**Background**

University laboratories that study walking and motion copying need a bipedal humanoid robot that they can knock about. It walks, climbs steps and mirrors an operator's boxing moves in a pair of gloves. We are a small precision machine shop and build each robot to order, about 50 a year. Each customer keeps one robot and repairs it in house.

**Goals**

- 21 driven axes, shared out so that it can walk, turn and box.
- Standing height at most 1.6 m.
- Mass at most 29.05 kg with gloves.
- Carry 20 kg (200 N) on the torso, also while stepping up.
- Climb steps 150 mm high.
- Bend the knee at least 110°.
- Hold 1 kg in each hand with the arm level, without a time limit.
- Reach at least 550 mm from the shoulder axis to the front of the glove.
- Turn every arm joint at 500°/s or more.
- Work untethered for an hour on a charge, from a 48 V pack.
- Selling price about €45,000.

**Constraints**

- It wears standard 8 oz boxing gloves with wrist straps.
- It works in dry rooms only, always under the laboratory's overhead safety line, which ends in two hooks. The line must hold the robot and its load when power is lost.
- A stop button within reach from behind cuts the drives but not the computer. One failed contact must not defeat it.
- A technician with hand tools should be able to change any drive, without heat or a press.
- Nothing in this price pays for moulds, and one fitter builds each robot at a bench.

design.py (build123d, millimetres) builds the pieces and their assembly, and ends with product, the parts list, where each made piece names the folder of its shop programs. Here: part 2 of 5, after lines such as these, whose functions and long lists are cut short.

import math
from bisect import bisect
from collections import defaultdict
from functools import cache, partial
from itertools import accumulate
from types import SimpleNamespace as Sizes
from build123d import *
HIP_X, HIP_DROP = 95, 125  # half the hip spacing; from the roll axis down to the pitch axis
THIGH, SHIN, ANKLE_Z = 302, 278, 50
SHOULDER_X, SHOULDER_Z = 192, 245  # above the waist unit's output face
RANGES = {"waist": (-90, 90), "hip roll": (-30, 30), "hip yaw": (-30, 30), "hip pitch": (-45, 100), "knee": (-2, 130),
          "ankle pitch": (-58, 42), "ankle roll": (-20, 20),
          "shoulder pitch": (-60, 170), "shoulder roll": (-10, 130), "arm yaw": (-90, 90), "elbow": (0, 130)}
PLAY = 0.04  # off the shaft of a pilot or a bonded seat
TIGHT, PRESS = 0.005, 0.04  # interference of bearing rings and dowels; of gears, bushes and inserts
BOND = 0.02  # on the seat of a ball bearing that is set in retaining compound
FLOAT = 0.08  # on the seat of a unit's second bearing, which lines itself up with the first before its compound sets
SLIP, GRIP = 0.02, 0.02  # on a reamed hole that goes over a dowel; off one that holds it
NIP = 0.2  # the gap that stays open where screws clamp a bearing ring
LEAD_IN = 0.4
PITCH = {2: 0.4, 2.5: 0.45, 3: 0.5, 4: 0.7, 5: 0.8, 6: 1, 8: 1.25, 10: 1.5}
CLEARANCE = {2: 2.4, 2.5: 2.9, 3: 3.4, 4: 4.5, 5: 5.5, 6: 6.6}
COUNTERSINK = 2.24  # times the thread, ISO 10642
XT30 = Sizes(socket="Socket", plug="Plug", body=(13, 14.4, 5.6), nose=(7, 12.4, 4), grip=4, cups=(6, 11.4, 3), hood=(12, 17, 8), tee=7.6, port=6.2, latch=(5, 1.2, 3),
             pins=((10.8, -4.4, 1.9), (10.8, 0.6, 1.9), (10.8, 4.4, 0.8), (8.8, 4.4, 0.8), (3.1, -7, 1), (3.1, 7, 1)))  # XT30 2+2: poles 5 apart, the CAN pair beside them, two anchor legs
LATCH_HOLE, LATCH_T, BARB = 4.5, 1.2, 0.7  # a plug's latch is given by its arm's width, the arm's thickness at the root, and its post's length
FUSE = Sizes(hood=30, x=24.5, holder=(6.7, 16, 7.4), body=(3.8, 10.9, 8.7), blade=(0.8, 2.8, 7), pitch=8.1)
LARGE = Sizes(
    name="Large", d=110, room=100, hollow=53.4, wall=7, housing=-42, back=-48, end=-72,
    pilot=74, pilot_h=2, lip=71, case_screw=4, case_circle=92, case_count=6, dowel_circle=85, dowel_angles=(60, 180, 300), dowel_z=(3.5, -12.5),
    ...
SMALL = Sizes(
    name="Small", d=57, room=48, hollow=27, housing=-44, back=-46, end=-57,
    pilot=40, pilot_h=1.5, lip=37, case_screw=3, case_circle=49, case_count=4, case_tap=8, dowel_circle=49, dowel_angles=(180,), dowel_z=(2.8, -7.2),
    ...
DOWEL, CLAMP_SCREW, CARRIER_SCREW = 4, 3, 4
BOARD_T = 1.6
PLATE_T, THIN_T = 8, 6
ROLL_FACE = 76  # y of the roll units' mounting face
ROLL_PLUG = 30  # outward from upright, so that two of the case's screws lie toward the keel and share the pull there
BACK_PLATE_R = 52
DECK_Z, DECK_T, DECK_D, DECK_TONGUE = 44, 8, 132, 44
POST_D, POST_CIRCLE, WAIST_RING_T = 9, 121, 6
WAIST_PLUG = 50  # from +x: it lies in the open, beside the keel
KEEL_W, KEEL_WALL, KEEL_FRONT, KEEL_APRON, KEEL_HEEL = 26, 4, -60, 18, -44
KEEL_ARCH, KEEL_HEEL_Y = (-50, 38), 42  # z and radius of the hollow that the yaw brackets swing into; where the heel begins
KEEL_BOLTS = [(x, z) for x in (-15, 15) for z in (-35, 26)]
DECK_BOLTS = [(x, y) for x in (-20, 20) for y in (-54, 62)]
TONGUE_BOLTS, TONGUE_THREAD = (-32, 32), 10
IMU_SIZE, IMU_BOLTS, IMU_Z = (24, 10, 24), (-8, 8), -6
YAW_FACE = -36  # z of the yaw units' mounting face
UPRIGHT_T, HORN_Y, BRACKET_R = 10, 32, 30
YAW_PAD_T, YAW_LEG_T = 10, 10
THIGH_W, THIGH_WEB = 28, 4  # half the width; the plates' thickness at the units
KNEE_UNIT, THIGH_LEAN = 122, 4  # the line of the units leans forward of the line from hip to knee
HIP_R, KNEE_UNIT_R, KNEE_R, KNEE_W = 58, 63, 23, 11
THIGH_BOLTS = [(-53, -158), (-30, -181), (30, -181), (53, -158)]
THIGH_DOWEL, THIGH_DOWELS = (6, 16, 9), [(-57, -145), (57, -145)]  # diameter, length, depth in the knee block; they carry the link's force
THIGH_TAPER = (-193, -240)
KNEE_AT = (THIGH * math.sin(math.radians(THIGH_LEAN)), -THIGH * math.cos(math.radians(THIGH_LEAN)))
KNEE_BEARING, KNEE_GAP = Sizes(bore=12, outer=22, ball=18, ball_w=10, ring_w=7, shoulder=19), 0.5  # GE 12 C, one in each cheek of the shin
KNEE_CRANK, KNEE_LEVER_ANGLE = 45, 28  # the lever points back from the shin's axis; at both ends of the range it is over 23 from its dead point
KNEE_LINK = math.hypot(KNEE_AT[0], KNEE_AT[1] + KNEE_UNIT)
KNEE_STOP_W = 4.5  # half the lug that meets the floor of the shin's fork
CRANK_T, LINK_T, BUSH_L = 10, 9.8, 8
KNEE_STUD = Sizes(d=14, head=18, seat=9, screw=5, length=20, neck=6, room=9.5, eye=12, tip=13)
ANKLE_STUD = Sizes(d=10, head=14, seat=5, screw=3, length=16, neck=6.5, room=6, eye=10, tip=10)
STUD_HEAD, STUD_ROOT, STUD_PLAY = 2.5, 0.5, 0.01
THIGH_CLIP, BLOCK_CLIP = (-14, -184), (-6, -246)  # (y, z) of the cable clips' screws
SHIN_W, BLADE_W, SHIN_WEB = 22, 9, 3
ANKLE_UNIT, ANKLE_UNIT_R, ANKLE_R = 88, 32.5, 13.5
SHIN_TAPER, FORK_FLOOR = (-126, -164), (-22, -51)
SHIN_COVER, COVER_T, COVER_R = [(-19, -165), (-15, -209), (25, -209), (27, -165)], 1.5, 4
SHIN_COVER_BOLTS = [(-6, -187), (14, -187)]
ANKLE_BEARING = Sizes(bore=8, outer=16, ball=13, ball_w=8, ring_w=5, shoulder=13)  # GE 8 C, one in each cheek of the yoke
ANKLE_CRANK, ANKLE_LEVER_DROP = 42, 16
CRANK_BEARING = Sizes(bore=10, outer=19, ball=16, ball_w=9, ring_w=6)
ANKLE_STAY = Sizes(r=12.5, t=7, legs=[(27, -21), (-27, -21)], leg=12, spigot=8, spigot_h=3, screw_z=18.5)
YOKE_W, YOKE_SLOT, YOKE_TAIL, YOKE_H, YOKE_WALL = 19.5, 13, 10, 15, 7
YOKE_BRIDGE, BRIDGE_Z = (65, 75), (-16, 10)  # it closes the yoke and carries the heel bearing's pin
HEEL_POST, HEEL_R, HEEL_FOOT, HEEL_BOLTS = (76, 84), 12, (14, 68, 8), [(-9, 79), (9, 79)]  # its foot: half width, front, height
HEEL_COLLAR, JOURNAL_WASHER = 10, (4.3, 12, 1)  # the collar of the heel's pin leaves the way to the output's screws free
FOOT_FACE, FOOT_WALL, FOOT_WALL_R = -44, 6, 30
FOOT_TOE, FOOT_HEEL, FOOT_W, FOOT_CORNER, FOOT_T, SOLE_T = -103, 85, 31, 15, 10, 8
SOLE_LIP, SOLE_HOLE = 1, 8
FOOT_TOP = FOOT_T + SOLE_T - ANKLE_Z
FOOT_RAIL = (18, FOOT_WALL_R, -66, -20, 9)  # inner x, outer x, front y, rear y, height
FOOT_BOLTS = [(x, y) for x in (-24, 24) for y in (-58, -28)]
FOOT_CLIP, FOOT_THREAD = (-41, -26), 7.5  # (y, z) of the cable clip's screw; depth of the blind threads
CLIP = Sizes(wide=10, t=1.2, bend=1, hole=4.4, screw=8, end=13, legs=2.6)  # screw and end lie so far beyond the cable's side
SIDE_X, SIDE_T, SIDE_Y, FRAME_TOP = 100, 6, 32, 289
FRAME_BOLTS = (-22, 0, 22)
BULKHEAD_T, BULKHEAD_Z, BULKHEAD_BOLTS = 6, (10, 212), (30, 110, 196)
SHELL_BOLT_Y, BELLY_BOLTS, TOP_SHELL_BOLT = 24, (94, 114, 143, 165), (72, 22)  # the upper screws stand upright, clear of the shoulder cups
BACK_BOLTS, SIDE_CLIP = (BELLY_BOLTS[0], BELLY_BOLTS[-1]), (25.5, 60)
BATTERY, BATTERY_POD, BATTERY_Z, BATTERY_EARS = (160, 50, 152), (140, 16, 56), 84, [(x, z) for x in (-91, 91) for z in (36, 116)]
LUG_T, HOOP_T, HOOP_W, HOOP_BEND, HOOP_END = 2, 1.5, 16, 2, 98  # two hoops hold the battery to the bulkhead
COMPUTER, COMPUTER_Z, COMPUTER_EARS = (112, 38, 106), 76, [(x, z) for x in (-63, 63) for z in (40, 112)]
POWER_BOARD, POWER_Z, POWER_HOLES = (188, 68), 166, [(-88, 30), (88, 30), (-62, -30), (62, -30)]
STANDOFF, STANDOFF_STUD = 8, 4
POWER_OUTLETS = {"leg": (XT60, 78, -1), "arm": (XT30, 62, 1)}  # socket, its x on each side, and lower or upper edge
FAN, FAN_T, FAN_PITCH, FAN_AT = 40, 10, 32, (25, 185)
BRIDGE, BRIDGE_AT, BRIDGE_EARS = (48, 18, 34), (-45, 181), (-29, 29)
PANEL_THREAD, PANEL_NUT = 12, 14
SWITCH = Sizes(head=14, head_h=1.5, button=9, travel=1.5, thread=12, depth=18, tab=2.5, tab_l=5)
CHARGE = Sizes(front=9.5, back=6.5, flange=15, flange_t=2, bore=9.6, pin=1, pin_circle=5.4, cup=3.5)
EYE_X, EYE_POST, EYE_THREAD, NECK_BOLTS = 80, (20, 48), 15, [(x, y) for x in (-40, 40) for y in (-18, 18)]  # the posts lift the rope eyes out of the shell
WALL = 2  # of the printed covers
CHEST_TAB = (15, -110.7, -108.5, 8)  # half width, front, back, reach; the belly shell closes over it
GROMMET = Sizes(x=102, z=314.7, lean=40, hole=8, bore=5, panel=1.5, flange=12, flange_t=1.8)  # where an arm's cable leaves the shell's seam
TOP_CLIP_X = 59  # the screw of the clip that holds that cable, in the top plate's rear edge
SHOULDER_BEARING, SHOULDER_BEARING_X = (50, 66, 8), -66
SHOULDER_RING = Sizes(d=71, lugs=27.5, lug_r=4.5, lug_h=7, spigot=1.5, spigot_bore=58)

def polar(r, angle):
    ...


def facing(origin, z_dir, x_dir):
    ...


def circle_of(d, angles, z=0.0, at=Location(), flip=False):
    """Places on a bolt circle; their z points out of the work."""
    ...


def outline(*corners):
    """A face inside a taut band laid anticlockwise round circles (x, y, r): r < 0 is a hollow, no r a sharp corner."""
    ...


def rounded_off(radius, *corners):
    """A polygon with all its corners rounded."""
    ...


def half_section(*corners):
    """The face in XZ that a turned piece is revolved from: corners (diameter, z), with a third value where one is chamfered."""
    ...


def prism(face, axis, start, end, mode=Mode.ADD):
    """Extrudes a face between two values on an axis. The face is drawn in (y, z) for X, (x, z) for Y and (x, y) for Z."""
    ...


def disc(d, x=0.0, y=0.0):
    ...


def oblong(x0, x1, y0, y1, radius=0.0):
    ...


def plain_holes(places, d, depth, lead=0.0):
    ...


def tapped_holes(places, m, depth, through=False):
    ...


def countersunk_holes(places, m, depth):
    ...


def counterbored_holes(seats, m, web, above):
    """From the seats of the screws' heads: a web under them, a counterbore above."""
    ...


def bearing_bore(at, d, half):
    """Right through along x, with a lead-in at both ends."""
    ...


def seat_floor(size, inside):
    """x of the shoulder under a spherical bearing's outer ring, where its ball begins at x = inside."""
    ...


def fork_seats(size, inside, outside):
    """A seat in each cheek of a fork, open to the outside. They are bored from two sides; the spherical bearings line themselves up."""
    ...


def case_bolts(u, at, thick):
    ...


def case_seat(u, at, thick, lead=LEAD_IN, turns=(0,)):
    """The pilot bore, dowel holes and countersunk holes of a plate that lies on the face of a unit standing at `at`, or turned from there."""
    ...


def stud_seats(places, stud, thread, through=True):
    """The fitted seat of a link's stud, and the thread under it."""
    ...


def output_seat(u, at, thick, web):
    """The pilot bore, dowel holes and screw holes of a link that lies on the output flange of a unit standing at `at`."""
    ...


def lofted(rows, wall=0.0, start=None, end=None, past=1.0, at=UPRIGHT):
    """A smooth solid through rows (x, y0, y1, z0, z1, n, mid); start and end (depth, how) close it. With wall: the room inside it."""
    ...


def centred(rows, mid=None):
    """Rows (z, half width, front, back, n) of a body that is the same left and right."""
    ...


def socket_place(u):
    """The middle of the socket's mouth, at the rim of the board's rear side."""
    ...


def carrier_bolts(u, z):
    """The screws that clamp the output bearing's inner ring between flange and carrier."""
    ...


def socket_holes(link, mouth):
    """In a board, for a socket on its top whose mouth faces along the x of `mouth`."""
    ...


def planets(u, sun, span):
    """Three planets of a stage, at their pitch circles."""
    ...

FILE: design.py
def carrier_thread(u):
    return u.bearing_z - u.bearing[2] if u is LARGE else u.stub[1], u.stage2[0]


def make_output_carrier(u):
    """Its three drive pins pass through the flange and dowel the link."""
    with BuildPart() as carrier:
        face, (top, end) = u.bearing_z - u.bearing[2], carrier_thread(u)
        prism(disc(u.carrier[0]), "Z", face, face - u.carrier[1])
        prism(disc(u.module * (u.ring_teeth - 4)), "Z", face - u.carrier[1], u.stage2[0])
        if u is SMALL:
            prism(disc(u.stub[0]), "Z", top, face)
        planets(u, u.suns[1], u.stage2)
        with Locations(*circle_of(u.pin_circle, (0, 120, 240))):
            add(Solid.revolve(half_section((0, face), (u.pin + TIGHT, face), (u.pin + TIGHT, u.rise + u.pin_h, 0.5), (0, u.rise + u.pin_h)), 360, Axis.Z))
        plain_holes(carrier_bolts(u, top), CARRIER_SCREW, top - end)
    return carrier.part


def keyed_nose(wide, high):
    return outline((-wide / 2, -high / 2), (wide / 2 - 1.5, -high / 2), (wide / 2, 0), (wide / 2, high / 2), (-wide / 2, high / 2))


def make_socket(link):
    """Its mouth is at the origin and faces +x, and the board lies on its +z side; the rib in its corner keys the plug."""
    with BuildPart() as socket:
        (deep, wide, high), (reach, *nose) = link.body, link.nose
        prism(oblong(-wide / 2, wide / 2, -high / 2, high / 2), "X", -deep, 0)
        prism(keyed_nose(*nose), "X", -reach, 0, Mode.SUBTRACT)
    return socket.part


def make_plug(link):
    """Its solder cups are drawn as one bar"""
    with BuildPart() as plug:
        (_, wide, high), (reach, nose_w, nose_h), (long, cups_w, cups_h) = link.body, link.nose, link.cups
        prism(oblong(-wide / 2, wide / 2, -high / 2, high / 2), "X", 0, link.grip)
        prism(keyed_nose(nose_w, nose_h + PRESS), "X", -reach, 0)
        prism(oblong(-cups_w / 2, cups_w / 2, -cups_h / 2, cups_h / 2, 1), "X", link.grip, link.grip + long)
    return plug.part


def make_plug_hood(u, fused=False):
    """Potted over a plug and the cables that are soldered to it. Its latch drops into a hole in the unit's cap, and lifts with a fingernail."""
    with BuildPart() as hood:
        link, under = u.link, u.end - socket_place(u).position.Z - 0.1
        (long, wide, high), (_, plug_w, plug_h), catch = link.hood, link.body, u.latch - u.board / 2 + 1.6
        end, (arm_w, root, post) = FUSE.hood if fused else long, link.latch
        prism(oblong(-wide / 2, wide / 2, -high / 2, high / 2, 1.5), "X", 0, end)
        prism(outline((catch - 4, under), (catch - 4, under - LATCH_T), (long - 1, under - root + 1, 1), (long, 0), (long - post, 0), (long - post, under)), "Y", -arm_w / 2, arm_w / 2)
        prism(outline((catch - 2.8, under), (catch, under), (catch, under + BARB + 0.1), (catch - 0.8, under + BARB + 0.1)), "Y", -1.3, 1.3)
        prism(oblong(-plug_w / 2 - 0.05, plug_w / 2 + 0.05, -plug_h / 2 - 0.05, plug_h / 2 + 0.05), "X", 0, long - 1.3, Mode.SUBTRACT)
        prism(disc(link.port, link.tee), "Y", -wide, wide, Mode.SUBTRACT)
        prism(disc(XT30.port if fused else link.port), "X", link.tee, end, Mode.SUBTRACT)
        if fused:
            x, y, z = (size / 2 + 0.05 for size in FUSE.holder)
            prism(oblong(FUSE.x - x, FUSE.x + x, -y, y), "Z", -high, FUSE.holder[2] / 2, Mode.SUBTRACT)
            prism(disc(XT30.port, FUSE.x), "Y", -wide, wide, Mode.SUBTRACT)
    return hood.part


def fuse_blades(thick, mode):
    _, wide, long = FUSE.blade
    for y in (-FUSE.pitch / 2, FUSE.pitch / 2):
        prism(oblong(-thick / 2, thick / 2, y - wide / 2, y + wide / 2), "Z", -FUSE.holder[2] / 2, long - FUSE.holder[2] / 2, mode)


def make_fuse_holder():
    """Its solder lugs are not drawn"""
    with BuildPart() as holder:
        Box(*FUSE.holder)
        fuse_blades(FUSE.blade[0], Mode.SUBTRACT)
    return holder.part


def make_fuse():
    """Drawn as it stands in its holder."""
    with BuildPart() as fuse:
        (thick, wide, high), seat = FUSE.body, -FUSE.holder[2] / 2
        prism(oblong(-thick / 2, thick / 2, -wide / 2, wide / 2, 0.8), "Z", seat - high, seat)
        fuse_blades(FUSE.blade[0] + PRESS, Mode.ADD)
    return fuse.part


def make_dowel(d, length):
    """Ground to m6."""
    with BuildPart() as dowel:
        revolve(half_section((0, 0), (d + 2 * TIGHT, 0, LEAD_IN), (d + 2 * TIGHT, length, LEAD_IN), (0, length)), Axis.Z)
    return dowel.part


def make_rod(d, length):
    with BuildPart() as rod:
        prism(disc(d), "Z", 0, length)
    return rod.part


# ================================================================ screws
def hex_socket(across, top, depth):
    prism(outline(*(polar(across / math.sqrt(3), a) for a in range(0, 360, 60))), "Z", top - depth, top, Mode.SUBTRACT)


def make_screw(standard, d, length):
    with BuildPart() as screw:
        if standard == "ISO4762":
            wide, key = {2: (3.8, 1.5), 2.5: (4.5, 2), 3: (5.5, 2.5), 4: (7, 3), 5: (8.5, 4), 6: (10, 5)}[d]
            head, top = [(d, 0), (wide, 0), (wide, d), (0, d)], d
        elif standard == "ISO10642":
            head, top, key = [(d, -(COUNTERSINK - 1) * d / 2), (COUNTERSINK * d, 0), (0, 0)], 0, {3: 2, 4: 2.5, 5: 3}[d]
        else:  # button and pan heads
            top, key = (0.55 if standard == "ISO7380" else 0.83) * d, 0.65 * d
            head = [(d, 0), (1.9 * d, 0), (1.9 * d, 0.25 * top), (1.1 * d, top), (0, top)]
        revolve(half_section((0, -length), (d, -length), *head), Axis.Z)
        hex_socket(key, top, 0.4 * d)
    return screw.part


def stud_section(stud, stock=0.0):
    top, shank, hole = CRANK_T + STUD_HEAD, stud.d - STUD_PLAY + stock, CLEARANCE[stud.screw]
    return half_section((hole, -stud.seat), (shank, -stud.seat, 0.6), (shank, CRANK_T, STUD_ROOT), (stud.head, CRANK_T), (stud.head, top, 0.6), (stud.room, top), (stud.room, stud.neck), (hole, stud.neck))


def make_stud(stud):
    """Hardened and ground. The mouth of its seat is z = 0."""
    with BuildPart() as pin:
        revolve(stud_section(stud), Axis.Z)
    return pin.part


def make_clip(d, u=CLIP):
    """The cable runs along y, above the origin."""
    r, bend, upper, end = (d + u.t) / 2, u.bend + u.t / 2, u.legs - u.t / 2, d / 2 + u.end
    fall = math.degrees(math.asin((r + u.t / 2 - upper - bend) / (r + bend)))
    knee = polar(r + bend, fall)[0]
    with BuildPart() as band:
        with BuildLine(Plane.XZ) as path:
            Line((end, u.t / 2), (0, u.t / 2))
            CenterArc((0, r + u.t / 2), r, -90, -270 - fall)
            CenterArc((knee, upper + bend), bend, 180 - fall, 90 + fall)
            Line((knee, upper), (end, upper))
        with BuildSketch(Plane(origin=(end, 0, u.t / 2), x_dir=(0, 1, 0), z_dir=(-1, 0, 0))):
            Rectangle(u.wide, u.t)
        sweep(path=path.line)
        plain_holes([Pos(d / 2 + u.screw, 0, u.legs + 1)], u.hole, u.legs + 2)
        fillet(band.edges().filter_by(Axis.Z).group_by(Axis.X)[-1], 0.4 * u.wide)
    return band.part


def make_grommet(u=GROMMET):
    """Its groove lies under z = 0."""
    with BuildPart() as grommet:
        low = -u.panel - u.flange_t
        revolve(half_section((u.bore, u.flange_t, 0.6), (u.flange, u.flange_t, 0.6), (u.flange, 0), (u.hole, 0), (u.hole, -u.panel), (u.flange, -u.panel), (u.flange, low, 0.6), (u.bore, low, 0.6)), Axis.Z)
    return grommet.part


def make_nut(m, across, high, collar=0.0):
    """collar: the height of a lock nut's nylon ring."""
    with BuildPart() as nut:
        prism(outline(*(polar(across / math.sqrt(3), a) for a in range(0, 360, 60))), "Z", 0, high)
        if collar:
            prism(disc(0.94 * across), "Z", high, high + collar)
        plain_holes([Pos(0, 0, high + collar)], m, high + collar)
    return nut.part


# ================================================================ pelvis
PLATE_FRONT = ROLL_FACE - PLATE_T
WAIST_UNIT = Pos(0, 0, DECK_Z + DECK_T - LARGE.back) * Rot(0, 0, WAIST_PLUG)
POST_ANGLES = range(30, 360, 60)


def roll_unit(x):
    return facing((x, ROLL_FACE, 0), (0, -1, 0), (0, 0, 1))


def roll_case(side):
    return roll_unit(side * HIP_X) * Rot(0, 0, -side * ROLL_PLUG)


def back_plate_bolts(spots):
    return [facing((x, ROLL_FACE, z), (0, 1, 0), (1, 0, 0)) for x, z in spots]


def tongue_spots():
    return [(x, DECK_Z + DECK_T / 2) for x in TONGUE_BOLTS]


def make_back_plate():
    with BuildPart() as plate:
        prism(outline((-HIP_X, 0, BACK_PLATE_R), (HIP_X, 0, BACK_PLATE_R)), "Y", PLATE_FRONT, ROLL_FACE)
        for side in (-1, 1):
            case_seat(LARGE, roll_case(side), PLATE_T)
        plain_holes(back_plate_bolts(KEEL_BOLTS), CLEARANCE[5], PLATE_T)
        plain_holes(back_plate_bolts(tongue_spots()), CLEARANCE[4], PLATE_T)
        prism(oblong(-22, 22, -26, 17, 6), "Y", PLATE_FRONT, ROLL_FACE, Mode.SUBTRACT)
    return plate.part


def deck_bolts():
    return [Pos(x, y, DECK_Z + DECK_T) for x, y in DECK_BOLTS]


def make_deck():
    """Carries the waist unit, whose cap hangs through it."""
    with BuildPart() as deck:
        prism(outline((0, 0, DECK_D / 2), (DECK_TONGUE - 4, PLATE_FRONT - 4, 4), (4 - DECK_TONGUE, PLATE_FRONT - 4, 4)), "Z", DECK_Z, DECK_Z + DECK_T)
        plain_holes([Pos(0, 0, DECK_Z + DECK_T)], LARGE.cap + 0.2, DECK_T, LEAD_IN)
        tapped_holes(circle_of(POST_CIRCLE, POST_ANGLES, DECK_Z + DECK_T, Rot(0, 0, WAIST_PLUG)), 4, DECK_T, through=True)
        countersunk_holes(deck_bolts(), 4, DECK_T)
        tapped_holes([p * Pos(0, 0, -PLATE_T) for p in back_plate_bolts(tongue_spots())], 4, TONGUE_THREAD)
    return deck.part


def imu_bolts(y):
    return [facing((0, y, IMU_Z + z), (0, -1, 0), (1, 0, 0)) for z in IMU_BOLTS]


def make_keel():
    """A box gusset between back plate and deck."""
    with BuildPart() as keel:
        prism(outline((KEEL_FRONT, KEEL_APRON), (0, KEEL_ARCH[0], -KEEL_ARCH[1]), (KEEL_HEEL_Y, KEEL_HEEL), (PLATE_FRONT, KEEL_HEEL), (PLATE_FRONT, DECK_Z), (KEEL_FRONT, DECK_Z)), "X", -KEEL_W, KEEL_W)
        prism(oblong(-46, 55, 24, 60, 7), "X", -KEEL_W, KEEL_W, Mode.SUBTRACT)  # clears the waist unit's cap
        prism(rounded_off(7, (-38, 17), (55, -24), (55, 17)), "X", -KEEL_W, KEEL_W, Mode.SUBTRACT)
        inner = KEEL_W - KEEL_WALL
        prism(oblong(-inner, inner, KEEL_FRONT + 9, PLATE_FRONT - 10, 10.5), "Z", KEEL_HEEL, DECK_Z, Mode.SUBTRACT)
        tapped_holes([p * Pos(0, 0, -DECK_T) for p in deck_bolts()], 4, 8)
        tapped_holes([p * Pos(0, 0, -PLATE_T) for p in back_plate_bolts(KEEL_BOLTS)], 5, 13, through=True)
        tapped_holes([p * Pos(0, 0, -10) * Rot(180, 0, 0) for p in imu_bolts(PLATE_FRONT - 10)], 3, 10, through=True)
    return keel.part


def make_waist_ring():
    with BuildPart() as ring:
        prism(outline(*(c for a in POST_ANGLES for c in ((*polar(POST_CIRCLE / 2, a), 5.5), (*polar(POST_CIRCLE / 2 + 12, a + 30), -24)))), "Z", 0, WAIST_RING_T)
        case_seat(LARGE, Location(), WAIST_RING_T)
        countersunk_holes(circle_of(POST_CIRCLE, POST_ANGLES, WAIST_RING_T), 4, WAIST_RING_T)
    return ring.part


def post_section():
    return half_section((CLEARANCE[4], 0), (POST_D, 0), (POST_D, -LARGE.back), (CLEARANCE[4], -LARGE.back))


def make_waist_post():
    with BuildPart() as post:
        revolve(post_section(), Axis.Z)
    return post.part


def make_imu():
    with BuildPart() as imu:
        wide, deep, high = IMU_SIZE
        prism(oblong(-wide / 2 + 3, wide / 2 - 3, -high / 2, high / 2, 2), "Y", -deep, 0)
        plain_holes([p * Pos(0, -IMU_Z, 0) for p in imu_bolts(-deep)], CLEARANCE[3], deep)
    return imu.part


# ================================================================ hip
YAW_UNIT = facing((0, 0, YAW_FACE), (0, 0, -1), (0, 1, 0))
UNIT_X = THIGH_WEB - THIGH_W  # x of the faces of the thigh's units; inward is -x on the left leg


def thigh_unit(z, socket=(0, 0, 1)):
    return facing((UNIT_X, 0, z), (-1, 0, 0), socket)


def make_roll_bracket():
    """On the roll unit's output; its shelf carries the yaw unit."""
    with BuildPart() as bracket:
        rear, floor, r = ROLL_FACE - LARGE.rise, YAW_FACE - THIN_T, BACK_PLATE_R
        prism(plan := outline((0, 0, r), (r, HORN_Y + 8), (r - 20, rear), (20 - r, rear), (-r, HORN_Y + 8)), "Z", floor, YAW_FACE)
        prism(outline((-r, YAW_FACE), (r, YAW_FACE), (r - 10, -6, 10), (0, 0, BRACKET_R), (10 - r, -6, 10)), "Y", HORN_Y, rear)
        prism(plan, "Z", floor, BRACKET_R, Mode.INTERSECT)
        prism(disc(2 * (rear - UPRIGHT_T)), "Z", YAW_FACE, BRACKET_R, Mode.SUBTRACT)
        case_seat(LARGE, YAW_UNIT, THIN_T)
        output_seat(LARGE, roll_unit(0), 20, LARGE.out_web)
        plain_holes([facing((side * 36, rear, -21), (0, 1, 0), (1, 0, 0)) for side in (-1, 1)], 21, rear - HORN_Y)  # to save weight
    return bracket.part


def make_yaw_bracket():
    """On the yaw unit's output; its leg hangs inside the thigh and takes the hip pitch unit's output."""
    with BuildPart() as bracket:
        top, face, r, root = YAW_FACE - LARGE.rise, UNIT_X - LARGE.rise, BRACKET_R, 6.5
        under = top - YAW_PAD_T
        prism(outline((0, 0, r), (face, r), (face, -r)), "Z", under, top)
        prism(outline((0, -HIP_DROP, r), (r, top), (-r, top)), "X", face - YAW_LEG_T, face)
        prism(oblong(face, face + root, under - root, under).cut(disc(2 * root, face + root, under - root)), "Y", -r, r)
        fillet(bracket.edges().filter_by(Axis.Y).group_by(Axis.X)[0].sort_by(Axis.Z)[-1], 8)
        output_seat(LARGE, YAW_UNIT, YAW_PAD_T, LARGE.out_web)
        output_seat(LARGE, thigh_unit(-HIP_DROP), YAW_LEG_T, LARGE.out_web)
    return bracket.part


# ================================================================ thigh
BLOCK_W = THIGH_W - PLATE_T


def thigh_bolts(x):
    return [facing((x, y, z), (1, 0, 0), (0, 1, 0)) for y, z in THIGH_BOLTS]


def thigh_dowels(side, x=BLOCK_W):
    return side_bolts(THIGH_DOWELS, x, side)


def rear_bolts(at, thick):
    return [p * Rot(180, 0, 0) for p in case_bolts(LARGE, at, LARGE.back - thick)]


def thigh_plate(side):
    """What both plates share: the outline, a recess for each unit, and the holes for the knee block's dowels."""
    prism(outline((0, 0, HIP_R), (0, -KNEE_UNIT, KNEE_UNIT_R), *((y, z, 10) for y, z in THIGH_BOLTS), (0, -KNEE_UNIT, KNEE_UNIT_R)), "X", side * BLOCK_W, side * THIGH_W)
    plain_holes([facing((side * BLOCK_W, 0, z), (-side, 0, 0), (0, 1, 0)) for z in (0, -KNEE_UNIT)], LARGE.d + 0.4, PLATE_T - THIGH_WEB)
    prism(oblong(-LARGE.d / 2 + 1, LARGE.d / 2 - 1, -KNEE_UNIT + 18, -18, 7), "X", side * BLOCK_W, side * (THIGH_W - THIGH_WEB), Mode.SUBTRACT)
    plain_holes(thigh_dowels(-side, -BLOCK_W), THIGH_DOWEL[0] + SLIP, PLATE_T, LEAD_IN)


def make_inner_plate():
    with BuildPart() as plate:
        thigh_plate(-1)
        for z in (0, -KNEE_UNIT):
            case_seat(LARGE, thigh_unit(z), THIGH_WEB)
        tapped_holes(thigh_bolts(-BLOCK_W), 5, PLATE_T, through=True)
    return plate.part


def make_outer_plate():
    with BuildPart() as plate:
        thigh_plate(1)
        for z in (0, -KNEE_UNIT):
            plain_holes([thigh_unit(z) * Pos(0, 0, LARGE.back)], LARGE.cap + 0.2, THIGH_WEB, LEAD_IN)
            plain_holes(rear_bolts(thigh_unit(z), THIGH_WEB), CLEARANCE[4], THIGH_WEB)
        countersunk_holes(thigh_bolts(THIGH_W), 5, PLATE_T)
        tapped_holes(side_bolts([(side * THIGH_CLIP[0], THIGH_CLIP[1]) for side in (-1, 1)], THIGH_W), 4, PLATE_T, through=True)
    return plate.part


def tapered(wide, narrow, span, top=100, bottom=-400):
    """Seen from the front: the half width falls from wide to narrow over the span."""
    return outline((-wide, top), (-wide, span[0]), (-narrow, span[1]), (-narrow, bottom), (narrow, bottom), (narrow, span[1]), (wide, span[0]), (wide, top))


def make_knee_block():
    """The lower thigh: it cradles the knee unit between the plates and narrows to the knee. The link bends its two rails sideways, so the clip's thread is in the rung between them."""
    with BuildPart() as block:
        r = KNEE_UNIT_R
        prism(outline((-r, -KNEE_UNIT), (6 - r, -162, 6), (*KNEE_AT, KNEE_R), (85, -254, -50), (r - 10, -162, 10), (r, -137)), "X", -BLOCK_W, BLOCK_W)
        prism(disc(LARGE.d + 0.4, 0, -KNEE_UNIT), "X", -BLOCK_W, BLOCK_W, Mode.SUBTRACT)
        prism(tapered(BLOCK_W, KNEE_W, THIGH_TAPER), "Y", -100, 100, Mode.INTERSECT)
        prism(rounded_off(6.5, (-45, -188), (-30, -221), (-16, -241), (22, -241), (37, -216), (47, -188)), "X", -BLOCK_W, BLOCK_W, Mode.SUBTRACT)
        prism(rounded_off(6.5, (-12, -251), (1, -282), (25, -282), (22, -251)), "X", -BLOCK_W, BLOCK_W, Mode.SUBTRACT)
        plain_holes(thigh_bolts(BLOCK_W), CLEARANCE[5], 2 * BLOCK_W)
        for spot in THIGH_DOWELS:
            bearing_bore(spot, THIGH_DOWEL[0] - GRIP, BLOCK_W)
        prism(oblong(-23, 23, -205, -181, 5.5), "X", -BLOCK_W, BLOCK_W, Mode.SUBTRACT)
        plain_holes(side_bolts([(side * 44, -172) for side in (-1, 1)], BLOCK_W), 16, 2 * BLOCK_W)  # to save weight
        stop = oblong(-KNEE_R, 0, FORK_FLOOR[0], 0).moved(Pos(*KNEE_AT) * Rot(0, 0, THIGH_LEAN + RANGES["knee"][0]))
        prism(stop, "X", -KNEE_STOP_W, KNEE_STOP_W)
        bearing_bore(KNEE_AT, KNEE_BEARING.bore, KNEE_W)
        tapped_holes(side_bolts([BLOCK_CLIP], KNEE_W), 4, 2 * KNEE_W, through=True)
    return block.part


def make_crank(u, radius, stud):
    """Drawn on its unit, pointing along +x. A boss under the knee crank's tip takes the stud's screw."""
    with BuildPart() as crank:
        top, thread = u.rise + CRANK_T, max(stud.length - stud.neck, CRANK_T) - stud.seat
        prism(outline((0, 0, u.flange / 2 + 1), (radius, 0, stud.tip)), "Z", u.rise, top)
        prism(disc(1.5 * stud.tip, radius), "Z", top - stud.seat - thread, top)
        output_seat(u, Location(), CRANK_T, u.out_web)
        stud_seats([Pos(radius, 0, top)], stud, thread)
    return crank.part


def make_ankle_crank():
    """A journal stands in its middle, for the stay's bearing."""
    with BuildPart() as crank:
        add(make_crank(SMALL, ANKLE_CRANK, ANKLE_STUD))
        top = SMALL.rise + CRANK_T
        prism(disc(SMALL.spigot + 1), "Z", SMALL.rise + SMALL.out_web, top)  # the pilot bore is blind
        end = top + CRANK_BEARING.ball_w - NIP
        prism(disc(CRANK_BEARING.bore - PLAY), "Z", top, end)
        chamfer(crank.edges().sort_by(Axis.Z)[-1], LEAD_IN)
        tapped_holes([Pos(0, 0, end)], 4, FOOT_THREAD)
    return crank.part


def link_outline(length, eye, half):
    """Two eyes and the bar between them, blended."""
    blend = 30
    reach = math.sqrt((eye + blend) ** 2 - (half + blend) ** 2) + 1
    y = half + blend
    return outline((0, 0, eye), (-y, -reach, -blend), (-y, reach - length, -blend), (0, -length, eye), (y, reach - length, -blend), (y, -reach, -blend))


def make_knee_link():
    with BuildPart() as link:
        prism(link_outline(KNEE_LINK, KNEE_STUD.eye, 6.5), "X", -LINK_T / 2, LINK_T / 2)
        for z in (0, -KNEE_LINK):
            bearing_bore((0, z), KNEE_STUD.d + 2, LINK_T / 2)
    return link.part


# ================================================================ shin and foot
SHIN_UNIT = facing((SHIN_WEB - SHIN_W, 0, -ANKLE_UNIT), (-1, 0, 0), (0, 0, 1))
KNEE_LEVER = polar(KNEE_CRANK, KNEE_LEVER_ANGLE - 90)
HEEL_LEVER = polar(ANKLE_CRANK, -ANKLE_LEVER_DROP)
KNEE_STUD_X = UNIT_X - LARGE.rise - CRANK_T
ANKLE_STUD_X = SHIN_WEB - SHIN_W - SMALL.rise - CRANK_T
ANKLE_LINK, DOGLEG = SHIN - ANKLE_UNIT, -ANKLE_STUD_X - YOKE_W
DOGLEG_SPAN = (-80, -115)
FOOT_UNIT = facing((0, FOOT_FACE, 0), (0, 1, 0), (0, 0, 1))
STAY_Z = SMALL.rise + CRANK_T + CRANK_BEARING.ball_w / 2


def stay_legs(z, at=Location()):
    return [at * Pos(x, y, z) for x, y in ANKLE_STAY.legs]


def make_ankle_stay():
    """Drawn on the ankle unit. Its two legs stand in reamed seats in front of the crank's sweep."""
    with BuildPart() as stay:
        u, top = ANKLE_STAY, STAY_Z + ANKLE_STAY.t / 2
        upper, lower = ((x, y, u.leg / 2) for x, y in u.legs)
        prism(outline(upper, (0, 0, u.r), lower, (0, -39, -20)), "Z", top - u.t, top)
        for x, y in u.legs:
            prism(disc(u.leg, x, y), "Z", SHIN_WEB, top)
            prism(disc(u.spigot - PLAY, x, y), "Z", SHIN_WEB - u.spigot_h, SHIN_WEB)
        chamfer(stay.edges().group_by(Axis.Z)[0], LEAD_IN)
        plain_holes([Pos(0, 0, top)], CRANK_BEARING.outer + FLOAT, u.t, LEAD_IN)
        counterbored_holes(stay_legs(u.screw_z), 4, u.screw_z - SHIN_WEB + u.spigot_h, top - u.screw_z)
    return stay.part

def make_left_shin():
    with BuildPart() as shin:
        unit, fork = (0, -ANKLE_UNIT, ANKLE_UNIT_R), KNEE_W + KNEE_GAP
        prism(outline((0, 0, KNEE_R), unit, (-67, -240, -60), (0, -SHIN, ANKLE_R), (-8, -236, 30), unit), "X", -SHIN_W, SHIN_W)
        prism(tapered(SHIN_W, BLADE_W, SHIN_TAPER), "Y", -100, 100, Mode.INTERSECT)
        prism(outline((0, 0, KNEE_R), unit, (*KNEE_LEVER, KNEE_STUD.tip)), "X", -SHIN_W, -fork)
        prism(disc(2 * KNEE_STUD.eye, *KNEE_LEVER), "X", KNEE_STUD_X, -SHIN_W)
        prism(oblong(-fork, fork, FORK_FLOOR[0], 50, 6.5), "Y", -50, 50, Mode.SUBTRACT)
        prism(oblong(-fork, fork, FORK_FLOOR[1], 50, 6.5), "Y", -16, 50, Mode.SUBTRACT)  # takes the thigh in a full bend
        plain_holes([SHIN_UNIT * Pos(0, 0, SHIN_WEB - 2 * SHIN_W) * Rot(180, 0, 0)], SMALL.d + 0.4, 2 * SHIN_W - SHIN_WEB)
        case_seat(SMALL, SHIN_UNIT, SHIN_WEB)
        plain_holes(stay_legs(SHIN_WEB, SHIN_UNIT), ANKLE_STAY.spigot, ANKLE_STAY.spigot_h + 0.5, LEAD_IN)
        tapped_holes(stay_legs(SHIN_WEB - ANKLE_STAY.spigot_h - 0.5, SHIN_UNIT), 4, FOOT_THREAD)
        prism(oblong(-19, 19, -48, -19, 6), "X", fork + 4, SHIN_W, Mode.SUBTRACT)
        prism(oblong(-19, 7, -48, -19, 6), "X", -SHIN_W, -fork - 4, Mode.SUBTRACT)
        prism(rounded_off(5.5, (-23, -123), (-13, -182), (20, -182), (25, -123)), "X", -SHIN_W, SHIN_W, Mode.SUBTRACT)
        prism(rounded_off(5.5, (-11, -192), (0.5, -246), (14.5, -246), (19, -192)), "X", -SHIN_W, SHIN_W, Mode.SUBTRACT)
        fork_seats(KNEE_BEARING, fork, SHIN_W)
        bearing_bore((0, -SHIN), ANKLE_BEARING.bore, BLADE_W)
        stud_seats([facing((KNEE_STUD_X, *KNEE_LEVER), (-1, 0, 0), (0, 1, 0))], KNEE_STUD, 7, through=False)
        tapped_holes(side_bolts(SHIN_COVER_BOLTS, BLADE_W), 4, 2 * BLADE_W, through=True)
    return shin.part


def make_shin_cover():
    """One on each side of the blade."""
    with BuildPart() as cover:
        prism(rounded_off(COVER_R, *SHIN_COVER), "X", 0, COVER_T)
        plain_holes(side_bolts(SHIN_COVER_BOLTS, COVER_T), CLEARANCE[4], COVER_T)
    return cover.part


def make_ankle_link():
    """Cranked outward, from the crank's plane to the yoke's."""
    with BuildPart() as link:
        half, (upper, lower) = LINK_T / 2, DOGLEG_SPAN
        prism(link_outline(ANKLE_LINK, ANKLE_STUD.eye, 6), "X", -half, DOGLEG + half)
        prism(outline((-half, 20), (-half, upper - 2), (DOGLEG - half, lower - 2), (DOGLEG - half, -250), (DOGLEG + half, -250), (DOGLEG + half, lower + 2), (half, upper + 2), (half, 20)), "Y", -20, 20, Mode.INTERSECT)
        bearing_bore((0, 0), ANKLE_STUD.d + 2, half)
        with Locations((DOGLEG, 0, 0)):
            bearing_bore((0, -ANKLE_LINK), ANKLE_STUD.d + 2, half)
    return link.part


def make_ankle_yoke():
    """Pitches on the shin. In front it holds the output of the roll unit, which rides on the foot; behind, a pin for the heel's bearing."""
    with BuildPart() as yoke:
        front, (slot_end, rear), (low, high) = FOOT_FACE + SMALL.rise, YOKE_BRIDGE, BRIDGE_Z
        prism(outline((front, -YOKE_H), (*HEEL_LEVER, ANKLE_STUD.tip), (rear, low), (rear, high), (0, 0, YOKE_H), (front, YOKE_H)), "X", -YOKE_W, YOKE_W)
        prism(oblong(-YOKE_SLOT, YOKE_SLOT, front + YOKE_WALL, 36, 5.5), "Z", -30, 30, Mode.SUBTRACT)
        prism(oblong(-YOKE_TAIL, YOKE_TAIL, 0, slot_end, 5.5), "Z", -30, 30, Mode.SUBTRACT)
        output_seat(SMALL, FOOT_UNIT, rear - front, SMALL.out_web)  # the counterbores run through the bridge, for the driver
        fork_seats(ANKLE_BEARING, YOKE_SLOT, YOKE_W)
        stud_seats([p for side in (-1, 1) for p in side_bolts([HEEL_LEVER], YOKE_W, side)], ANKLE_STUD, YOKE_W - YOKE_TAIL - ANKLE_STUD.seat)
        plain_holes([heel_axis(rear)], ANKLE_BEARING.bore - GRIP, rear - slot_end + 1, LEAD_IN)
    return yoke.part


def heel_axis(y):
    return facing((0, y, 0), (0, 1, 0), (1, 0, 0))


def make_heel_pin():
    """Pressed into the yoke up to its collar; the heel's bearing slides onto the thinner end."""
    with BuildPart() as pin:
        d, root, face = ANKLE_BEARING.bore, YOKE_BRIDGE[1] - YOKE_BRIDGE[0], HEEL_POST[0] - YOKE_BRIDGE[0]
        end = face + ANKLE_BEARING.ball_w - NIP
        revolve(half_section((0, 0), (d + 2 * TIGHT, 0, LEAD_IN), (d + 2 * TIGHT, root), (HEEL_COLLAR, root), (HEEL_COLLAR, face), (d - PLAY, face), (d - PLAY, end, LEAD_IN), (0, end)), Axis.Z)
        tapped_holes([Pos(0, 0, end)], 4, FOOT_THREAD)
    return pin.part


def make_heel_post():
    """The roll axis' second support; its bearing is a spherical one, which lines itself up."""
    with BuildPart() as post:
        (front, rear), (half, toe, high), size = HEEL_POST, HEEL_FOOT, ANKLE_BEARING
        prism(outline((-half, FOOT_TOP), (half, FOOT_TOP), (half, FOOT_TOP + high), (0, 0, HEEL_R), (-half, FOOT_TOP + high)), "Y", front, rear)
        prism(oblong(-half, half, FOOT_TOP, FOOT_TOP + high), "Y", toe, rear)
        plain_holes([heel_axis(rear)], size.shoulder, rear - front)
        plain_holes([heel_axis(rear)], size.outer + BOND, rear - seat_floor(size, front), LEAD_IN)
        tapped_holes(foot_bolts(FOOT_TOP, HEEL_BOLTS), 4, FOOT_THREAD)
    return post.part


def foot_bolts(z, spots=FOOT_BOLTS):
    return [Pos(x, y, z) * Rot(180, 0, 0) for x, y in spots]


def foot_clip_holes():
    return [p for side in (-1, 1) for p in side_bolts([FOOT_CLIP], FOOT_WALL_R, side)]


def make_foot_bracket():
    with BuildPart() as bracket:
        inner, outer, front, rear, high = FOOT_RAIL
        prism(outline((-outer, FOOT_TOP), (outer, FOOT_TOP), (0, 0, FOOT_WALL_R)), "Y", FOOT_FACE, FOOT_FACE + FOOT_WALL)
        for side in (-1, 1):
            prism(oblong(*sorted((side * inner, side * outer)), FOOT_TOP, FOOT_TOP + high), "Y", front, rear)
        case_seat(SMALL, FOOT_UNIT, FOOT_WALL)
        tapped_holes(foot_bolts(FOOT_TOP), 4, high, through=True)
        tapped_holes(foot_clip_holes(), 4, FOOT_THREAD)
    return bracket.part


def foot_outline(grow=0):
    return oblong(-FOOT_W - grow, FOOT_W + grow, FOOT_TOE - grow, FOOT_HEEL + grow, FOOT_CORNER + grow)


def make_foot_plate():
    with BuildPart() as plate:
        prism(foot_outline(), "Z", FOOT_TOP - FOOT_T, FOOT_TOP)
        prism(oblong(5 - FOOT_W, FOOT_W - 5, FOOT_RAIL[3] + 3, HEEL_FOOT[1], 10), "Z", FOOT_TOP - 7, FOOT_TOP, Mode.SUBTRACT)
        prism(oblong(-17, 17, FOOT_TOE + 5, FOOT_FACE - 3, 8), "Z", FOOT_TOP - 7, FOOT_TOP, Mode.SUBTRACT)
        countersunk_holes(foot_bolts(FOOT_TOP - FOOT_T, FOOT_BOLTS + HEEL_BOLTS), 4, FOOT_T)
    return plate.part


def make_sole():
    with BuildPart() as sole:
        prism(foot_outline(SOLE_LIP), "Z", 0, SOLE_T)
        plain_holes([Pos(x, y, SOLE_T) for x, y in FOOT_BOLTS + HEEL_BOLTS], SOLE_HOLE, SOLE_T)
    return sole.part


def pin_section(d, grip, m):
    """Head on z = 0, shank down through both bearings and the eye, then the nut's thread."""
    neck, end = m - 1.5 * PITCH[m], -grip - 1.3 * m
    return half_section((0, 3), (d + 6, 3, 0.8), (d + 6, 0), (d - 0.01, 0), (d - 0.01, 2.5 - grip, 0.4), (neck, 2.5 - grip), (neck, -grip), (m, -grip), (m, end, 0.6 * PITCH[m]), (0, end))


def make_pin(d, grip, m):
    with BuildPart() as pin:
        revolve(pin_section(d, grip, m), Axis.Z)
        prism(oblong(-d, d, d / 2 + 1, d), "Z", 0, 3, Mode.SUBTRACT)  # spanner flats
        prism(oblong(-d, d, -d, -d / 2 - 1), "Z", 0, 3, Mode.SUBTRACT)
    return pin.part


# ================================================================ torso frame and electrics
SIDE_OUT = SIDE_X + SIDE_T
PITCH_UNIT = facing((SIDE_X, 0, SHOULDER_Z), (1, 0, 0), (0, 0, -1))


def side_bolts(spots, x=SIDE_OUT, side=1):
    return [facing((side * x, y, z), (side, 0, 0), (0, 1, 0)) for y, z in spots]


def frame_spots():
    """Where the side plates are screwed to base and top plate."""
    return [(y, PLATE_T / 2) for y in FRAME_BOLTS], [(y, FRAME_TOP - PLATE_T / 2) for y in FRAME_BOLTS]


def ring_spots():
    """Where a shoulder ring is screwed to its side plate."""
    return [(y * SHOULDER_RING.lugs, SHOULDER_Z + z * SHOULDER_RING.lugs) for y, z in ((1, 1), (-1, 1), (-1, -1), (1, -1))]


def make_base_plate():
    with BuildPart() as plate:
        prism(outline((-SIDE_X, -SIDE_Y), (-60, -42, 10), (60, -42, 10), (SIDE_X, -SIDE_Y), (SIDE_X, SIDE_Y), (0, 0, 40), (-SIDE_X, SIDE_Y)), "Z", 0, PLATE_T)
        output_seat(LARGE, Pos(0, 0, -LARGE.rise), PLATE_T, LARGE.out_web - 1.7)
        for side in (-1, 1):
            prism(oblong(*sorted((side * 33, side * 86)), -26, 24, 8), "Z", 0, PLATE_T, Mode.SUBTRACT)
            tapped_holes(side_bolts(frame_spots()[0], SIDE_X, side), 4, 8)
    return plate.part


def top_shell_bolts(side_y, above=3):
    return [Pos(side * TOP_SHELL_BOLT[0], side_y * TOP_SHELL_BOLT[1], FRAME_TOP + above) for side in (-1, 1)]


def eye_post_section():
    return half_section((0, 0), (EYE_POST[0], 0, 0.5), (*EYE_POST, 0.5), (0, EYE_POST[1]))


def eye_post_ends():
    return [Rot(180, 0, 0), Pos(0, 0, EYE_POST[1])]


def make_rope_post():
    with BuildPart() as post:
        revolve(eye_post_section(), Axis.Z)
        for end, m in zip(eye_post_ends(), (6, 8)):  # the plate's screw below, the rope eye above
            tapped_holes([end], m, EYE_THREAD)
    return post.part


def top_clip_hole(side):
    return facing((side * TOP_CLIP_X, SIDE_Y - 4, FRAME_TOP - PLATE_T / 2), (0, 1, 0), (side, 0, 0))


def make_top_plate():
    with BuildPart() as plate:
        prism(oblong(-SIDE_X, SIDE_X, 4 - SIDE_Y, SIDE_Y - 4), "Z", FRAME_TOP - PLATE_T, FRAME_TOP)
        prism(oblong(-33, 33, -21, 21, 8), "Z", FRAME_TOP - PLATE_T, FRAME_TOP, Mode.SUBTRACT)
        for side in (-1, 1):
            prism(oblong(*sorted((side * 45, side * 66)), -21, 21, 7), "Z", FRAME_TOP - PLATE_T, FRAME_TOP, Mode.SUBTRACT)
        tapped_holes([Pos(x, y, FRAME_TOP) for x, y in NECK_BOLTS], 3, PLATE_T, through=True)
        tapped_holes(top_shell_bolts(-1, 0) + top_shell_bolts(1, 0), 3, PLATE_T, through=True)
        plain_holes([Pos(x, 0, FRAME_TOP) for x in (-EYE_X, EYE_X)], CLEARANCE[6], PLATE_T)
        for side in (-1, 1):
            tapped_holes(side_bolts(frame_spots()[1], SIDE_X, side), 4, 8)
            tapped_holes([top_clip_hole(side)], 4, 8, through=True)
    return plate.part


def make_side_plate():
    with BuildPart() as plate:
        plan, u = oblong(-SIDE_Y, SIDE_Y, 0, FRAME_TOP, 3), SHOULDER_RING
        prism(plan, "X", SIDE_X, SIDE_OUT)
        prism(plan & disc(SHOULDER_BEARING[1] + FLOAT - PLAY, 0, SHOULDER_Z).cut(disc(u.spigot_bore, 0, SHOULDER_Z)), "X", SIDE_OUT, SIDE_OUT + u.spigot)  # centres the shoulder ring
        plain_holes(side_bolts(ring_spots()), CLEARANCE[4], SIDE_T)
        for low, high in zip(BULKHEAD_BOLTS, BULKHEAD_BOLTS[1:]):
            prism(oblong(-19, 19, low + 7, high - 7, 8), "X", SIDE_X, SIDE_OUT, Mode.SUBTRACT)
        case_seat(SMALL, PITCH_UNIT, SIDE_T, turns=(90, -90))
        countersunk_holes(side_bolts(sum(frame_spots(), [])), 4, SIDE_T)
        countersunk_holes(side_bolts([(0, z) for z in BULKHEAD_BOLTS]), 3, SIDE_T)
        tapped_holes(side_bolts([(y, z) for y in (-SHELL_BOLT_Y, SHELL_BOLT_Y) for z in BELLY_BOLTS]), 3, SIDE_T, through=True)
        tapped_holes(side_bolts([(side * SIDE_CLIP[0], SIDE_CLIP[1]) for side in (-1, 1)]), 4, SIDE_T, through=True)
    return plate.part


def on_bulkhead(spots, side, above=0.0):
    """Places (x, z) on the bulkhead's front (side -1) or back (side 1)."""
    return [facing((x, side * (BULKHEAD_T / 2 + above), z), (0, side, 0), (-side, 0, 0)) for x, z in spots]


FAN_BOLTS = [(FAN_AT[0] + x * FAN_PITCH / 2, FAN_AT[1] + z * FAN_PITCH / 2) for x in (-1, 1) for z in (-1, 1)]
BRIDGE_BOLTS = [(BRIDGE_AT[0] + x, BRIDGE_AT[1]) for x in BRIDGE_EARS]
POWER_PLACE = on_bulkhead([(0, POWER_Z)], 1, STANDOFF)[0]
POWER_POSTS = [(x, POWER_Z + z) for x, z in POWER_HOLES]


def make_bulkhead():
    """Battery, fan and bridge hang on its front; computer and power board on its back."""
    with BuildPart() as plate:
        half = BULKHEAD_T / 2
        prism(oblong(-SIDE_X, SIDE_X, *BULKHEAD_Z), "Y", -half, half)
        for window in ((-57, 57, 18, 143), (-92, 92, 47, 105), (-67, -23, 150, 203), (49, 92, 146, 189), (-92, -50, 146, 173)):
            prism(oblong(*window, 7), "Y", -half, half, Mode.SUBTRACT)
        plain_holes(on_bulkhead([FAN_AT], 1), FAN - 3, BULKHEAD_T)
        tapped_holes(on_bulkhead(BATTERY_EARS, 1), 4, BULKHEAD_T, through=True)
        tapped_holes(on_bulkhead(COMPUTER_EARS + FAN_BOLTS + BRIDGE_BOLTS + POWER_POSTS, 1), 3, BULKHEAD_T, through=True)
        for side in (-1, 1):
            tapped_holes(side_bolts([(0, z) for z in BULKHEAD_BOLTS], SIDE_X, side), 3, 7)
    return plate.part


def make_cased(size, ears, m, fins=0):
    """A bought unit in a case, lying on z = 0, with a lug for each screw."""
    with BuildPart() as case:
        wide, deep, high = size
        prism(oblong(-wide / 2, wide / 2, -high / 2, high / 2, 4), "Z", 0, deep)
        if fins:
            with Locations((0, 0, deep)), GridLocations(wide / (fins + 1), 0, fins, 1):
                Box(wide / (fins + 1) / 2, 2 * high, 16, mode=Mode.SUBTRACT)
        else:
            fillet(case.faces().sort_by(Axis.Z)[-1].edges(), 3)
        for x, y in ears:
            prism(outline((0, y, 7 if m > 3 else 5), (x, y, 7 if m > 3 else 5)), "Z", 0, LUG_T)
        plain_holes([Pos(x, y, LUG_T) for x, y in ears], CLEARANCE[m], LUG_T)
    return case.part


def make_battery():
    with BuildPart() as pack:
        (wide, deep, high), ears = BATTERY_POD, [(x, z - BATTERY_Z) for x, z in BATTERY_EARS]
        add(make_cased(BATTERY, ears, 4))
        middle = (ears[0][1] + ears[1][1]) / 2
        prism(oblong(-wide / 2, wide / 2, middle - high / 2, middle + high / 2, 4), "Z", BATTERY[1], BATTERY[1] + deep)
        fillet(pack.faces().sort_by(Axis.Z)[-1].edges(), 3)
    return pack.part


def hoop_line(out):
    """(x, z) of a battery hoop's corners, `out` from the face that lies on the battery and its lugs."""
    x, top, foot = BATTERY[0] / 2 + 0.5 + out, BATTERY[1] + out, LUG_T + out
    return [(-HOOP_END, foot), (-x, foot), (-x, top), (x, top), (x, foot), (HOOP_END, foot)]


def make_battery_hoop():
    with BuildPart() as hoop:
        under, over = hoop_line(0), hoop_line(HOOP_T)
        band = outline(*under, *over[::-1])
        for radius, corners in ((HOOP_BEND, under[2:4] + over[1:5:3]), (HOOP_BEND + HOOP_T, over[2:4] + under[1:5:3])):
            band = band.fillet_2d(radius, [v for v in band.vertices() if any(math.dist((v.X, v.Y), c) < 0.01 for c in corners)])
        prism(band, "Y", -HOOP_W / 2, HOOP_W / 2)
        plain_holes([Pos(x, 0, LUG_T + HOOP_T) for x, _ in BATTERY_EARS[::2]], CLEARANCE[4], HOOP_T)
    return hoop.part


def make_fan():
    with BuildPart() as fan:
        prism(oblong(-FAN / 2, FAN / 2, -FAN / 2, FAN / 2, 3), "Z", 0, FAN_T)
        plain_holes([Pos(0, 0, FAN_T)], FAN - 2, FAN_T)
        prism(disc(FAN / 2), "Z", 0, FAN_T - 1)
        with Locations((0, 0, FAN_T / 2)), PolarLocations(FAN * 0.35, 7):
            Box(FAN * 0.26, 7, 0.8, rotation=(40, 0, 0))
        prism(oblong(-FAN / 2, FAN / 2, -1.5, 1.5), "Z", 0, 1.5)
        with Locations((0, 0, FAN_T / 2)), GridLocations(FAN_PITCH, FAN_PITCH, 2, 2):
            Cylinder(CLEARANCE[3] / 2, FAN_T, mode=Mode.SUBTRACT)
    return fan.part


def outlet_mouth(limb, side):
    """On the power board's edge, with its x pointing out."""
    _, x, edge = POWER_OUTLETS[limb]
    return Pos(side * x, edge * POWER_BOARD[1] / 2) * Rot(0, 0, 90 * edge)


def make_power_board():
    with BuildPart() as board:
        prism(oblong(-POWER_BOARD[0] / 2, POWER_BOARD[0] / 2, -POWER_BOARD[1] / 2, POWER_BOARD[1] / 2), "Z", 0, BOARD_T)
        plain_holes([Pos(x, y, BOARD_T) for x, y in POWER_HOLES], 3.2, BOARD_T)
        for limb, (link, *_) in POWER_OUTLETS.items():
            for side in (-1, 1):
                socket_holes(link, outlet_mouth(limb, side))
    return board.part


def make_standoff():
    with BuildPart() as standoff:
        revolve(half_section((0, -STANDOFF_STUD), (3, -STANDOFF_STUD, 0.3), (3, -0.75), (2.35, -0.75), (2.35, 0), (6.5, 0, 0.45), (6.5, STANDOFF, 0.45), (3, STANDOFF), (3, STANDOFF - 6), (0, STANDOFF - 6)), Axis.Z)
        prism(outline(*(polar(5.5 / math.sqrt(3), a) for a in range(30, 360, 60))), "Z", -STANDOFF_STUD, STANDOFF, Mode.INTERSECT)
    return standoff.part


def make_eye_bolt():
    with BuildPart() as bolt:
        revolve(half_section((0, -13), (8, -13), (8, 0), (20, 0), (20, 3), (14, 6), (0, 6)), Axis.Z)
        with Locations((0, 0, 18)):
            Torus(14, 4, rotation=(90, 0, 0))
    return bolt.part


def make_stop_body():
    """For a 16.2 panel hole; its collar seats on z = 0."""
    with BuildPart() as body:
        revolve(half_section((0, -9.5), (16, -9.5), (16, 0), (20, 0), (20, 5, 0.7), (13.4, 5), (13.4, 0), (0, 0)), Axis.Z)
    return body.part


def make_stop_head():
    with BuildPart() as head:
        prism(disc(30), "Z", 13, 27)
        fillet(head.edges().group_by(Axis.Z)[-1], 7)
        fillet(head.edges().group_by(Axis.Z)[0], 1.5)
        prism(disc(13.1), "Z", 4.2, 13)
    return head.part


def make_stop_nut():
    with BuildPart() as nut:
        prism(disc(20).cut(disc(16)), "Z", -WALL - 4, -WALL)
        plain_holes(circle_of(20, range(0, 360, 30), -WALL), 2, 4)
    return nut.part


def make_stop_contacts():
    with BuildPart() as contacts:
        prism(oblong(-10, 10, -10, 10, 2), "Z", -15.5, -9.5)
        with Locations((0, 0, -21.75)), GridLocations(8.8, 0, 2, 1):
            Box(8.5, 17.8, 12.5)
        with Locations((0, 0, -31)), GridLocations(8.8, 13.3, 2, 2):
            Box(2.8, 0.5, 6)
    return contacts.part


def make_switch_body():
    """Its head seats on the panel's front, at z = 0."""
    with BuildPart() as body:
        u, tabs = SWITCH, (-SWITCH.tab, SWITCH.tab)
        prism(disc(u.head), "Z", 0, u.head_h)
        chamfer(body.edges().sort_by(Axis.Z)[-1], 0.8)
        prism(disc(PANEL_THREAD), "Z", -u.thread, 0)
        prism(disc(PANEL_THREAD - 2), "Z", -u.depth, 0)
        for x in tabs:
            prism(oblong(-1.1, 1.1, -u.depth - u.tab_l, -u.depth).cut(disc(1.2, 0, 2 - u.depth - u.tab_l)), "X", x - 0.25, x + 0.25)
        prism(disc(u.button + 0.2), "Z", u.head_h - 2.6 - u.travel, u.head_h, Mode.SUBTRACT)
    return body.part


def make_switch_button():
    with BuildPart() as button:
        prism(disc(SWITCH.button), "Z", SWITCH.head_h - 2.5, SWITCH.head_h + 0.3)
        fillet(button.edges().sort_by(Axis.Z)[-1], 0.25)
    return button.part


def make_panel_nut(z0, z1):
    with BuildPart() as nut:
        with BuildSketch(Plane.XY.offset(z0)):
            RegularPolygon(PANEL_NUT / 2, 6, major_radius=False)
            Circle(PANEL_THREAD / 2 + 0.04, mode=Mode.SUBTRACT)
        extrude(amount=z1 - z0)
    return nut.part


def make_charging_socket():
    """GX12; its flange seats on the panel's back, at z = 0. Shell, insulator and pins are drawn in one"""
    with BuildPart() as socket:
        u = CHARGE
        revolve(half_section((0, -u.back), (PANEL_THREAD, -u.back), (PANEL_THREAD, -u.flange_t), (u.flange, -u.flange_t), (u.flange, 0), (PANEL_THREAD, 0),
                             (PANEL_THREAD, u.front, 0.4), (u.bore, u.front), (u.bore, 1), (0, 1)), Axis.Z)
        prism(oblong(-1.1, 1.1, u.bore / 2 - 0.6, u.bore / 2 + 0.6), "Z", 1, u.front, Mode.SUBTRACT)  # the slot for the plug's key
        for x in (-u.pin_circle / 2, u.pin_circle / 2):
            prism(disc(u.pin, x), "Z", -u.back - u.cup, u.front - 2)
    return socket.part


# ================================================================ torso shells, neck and head
@cache
def torso_body(rows, wall=0.0):
    return lofted(centred(rows, 0), wall)


def shell_bolts(side_y, heights):
    return {side: side_bolts([(side_y * SHELL_BOLT_Y, z) for z in heights], SIDE_OUT + 3, side) for side in (-1, 1)}


def grommet_seat(side):
    out, up = polar(1, 90 - GROMMET.lean)
    return facing((side * GROMMET.x, 0, GROMMET.z), (side * out, 0, up), (0, 1, 0))


def torso_shell(rows, side_y, heights, top=False):
    """One half of the torso's skin, with bosses that reach the side plates and, at its top, the top plate."""
    upright = top_shell_bolts(side_y) if top else []
    with BuildPart() as bosses:
        for side in (-1, 1):
            for z in heights:
                prism(disc(11, side_y * SHELL_BOLT_Y, z), "X", side * SIDE_OUT, side * 140)
        for seat in upright:
            prism(disc(11, seat.position.X, seat.position.Y), "Z", FRAME_TOP, 350)
        for side in (-1, 1) if top else ():
            with Locations(grommet_seat(side)):
                Cylinder(GROMMET.flange / 2 + 2.5, 2 * GROMMET.panel + 2)
        if not heights:  # the root of the chest's tab
            prism(oblong(-CHEST_TAB[0], CHEST_TAB[0], -130, CHEST_TAB[2]), "Z", rows[0][0] - 2, rows[0][0] + CHEST_TAB[3])
    add(torso_body(rows).cut(torso_body(rows, WALL).cut(bosses.part)))
    prism(oblong(-200, 200, *sorted((side_y * 0.2, side_y * 200))), "Z", -100, 400, Mode.INTERSECT)
    counterbored_holes(sum(shell_bolts(side_y, heights).values(), []) + upright, 3, 3, 60)
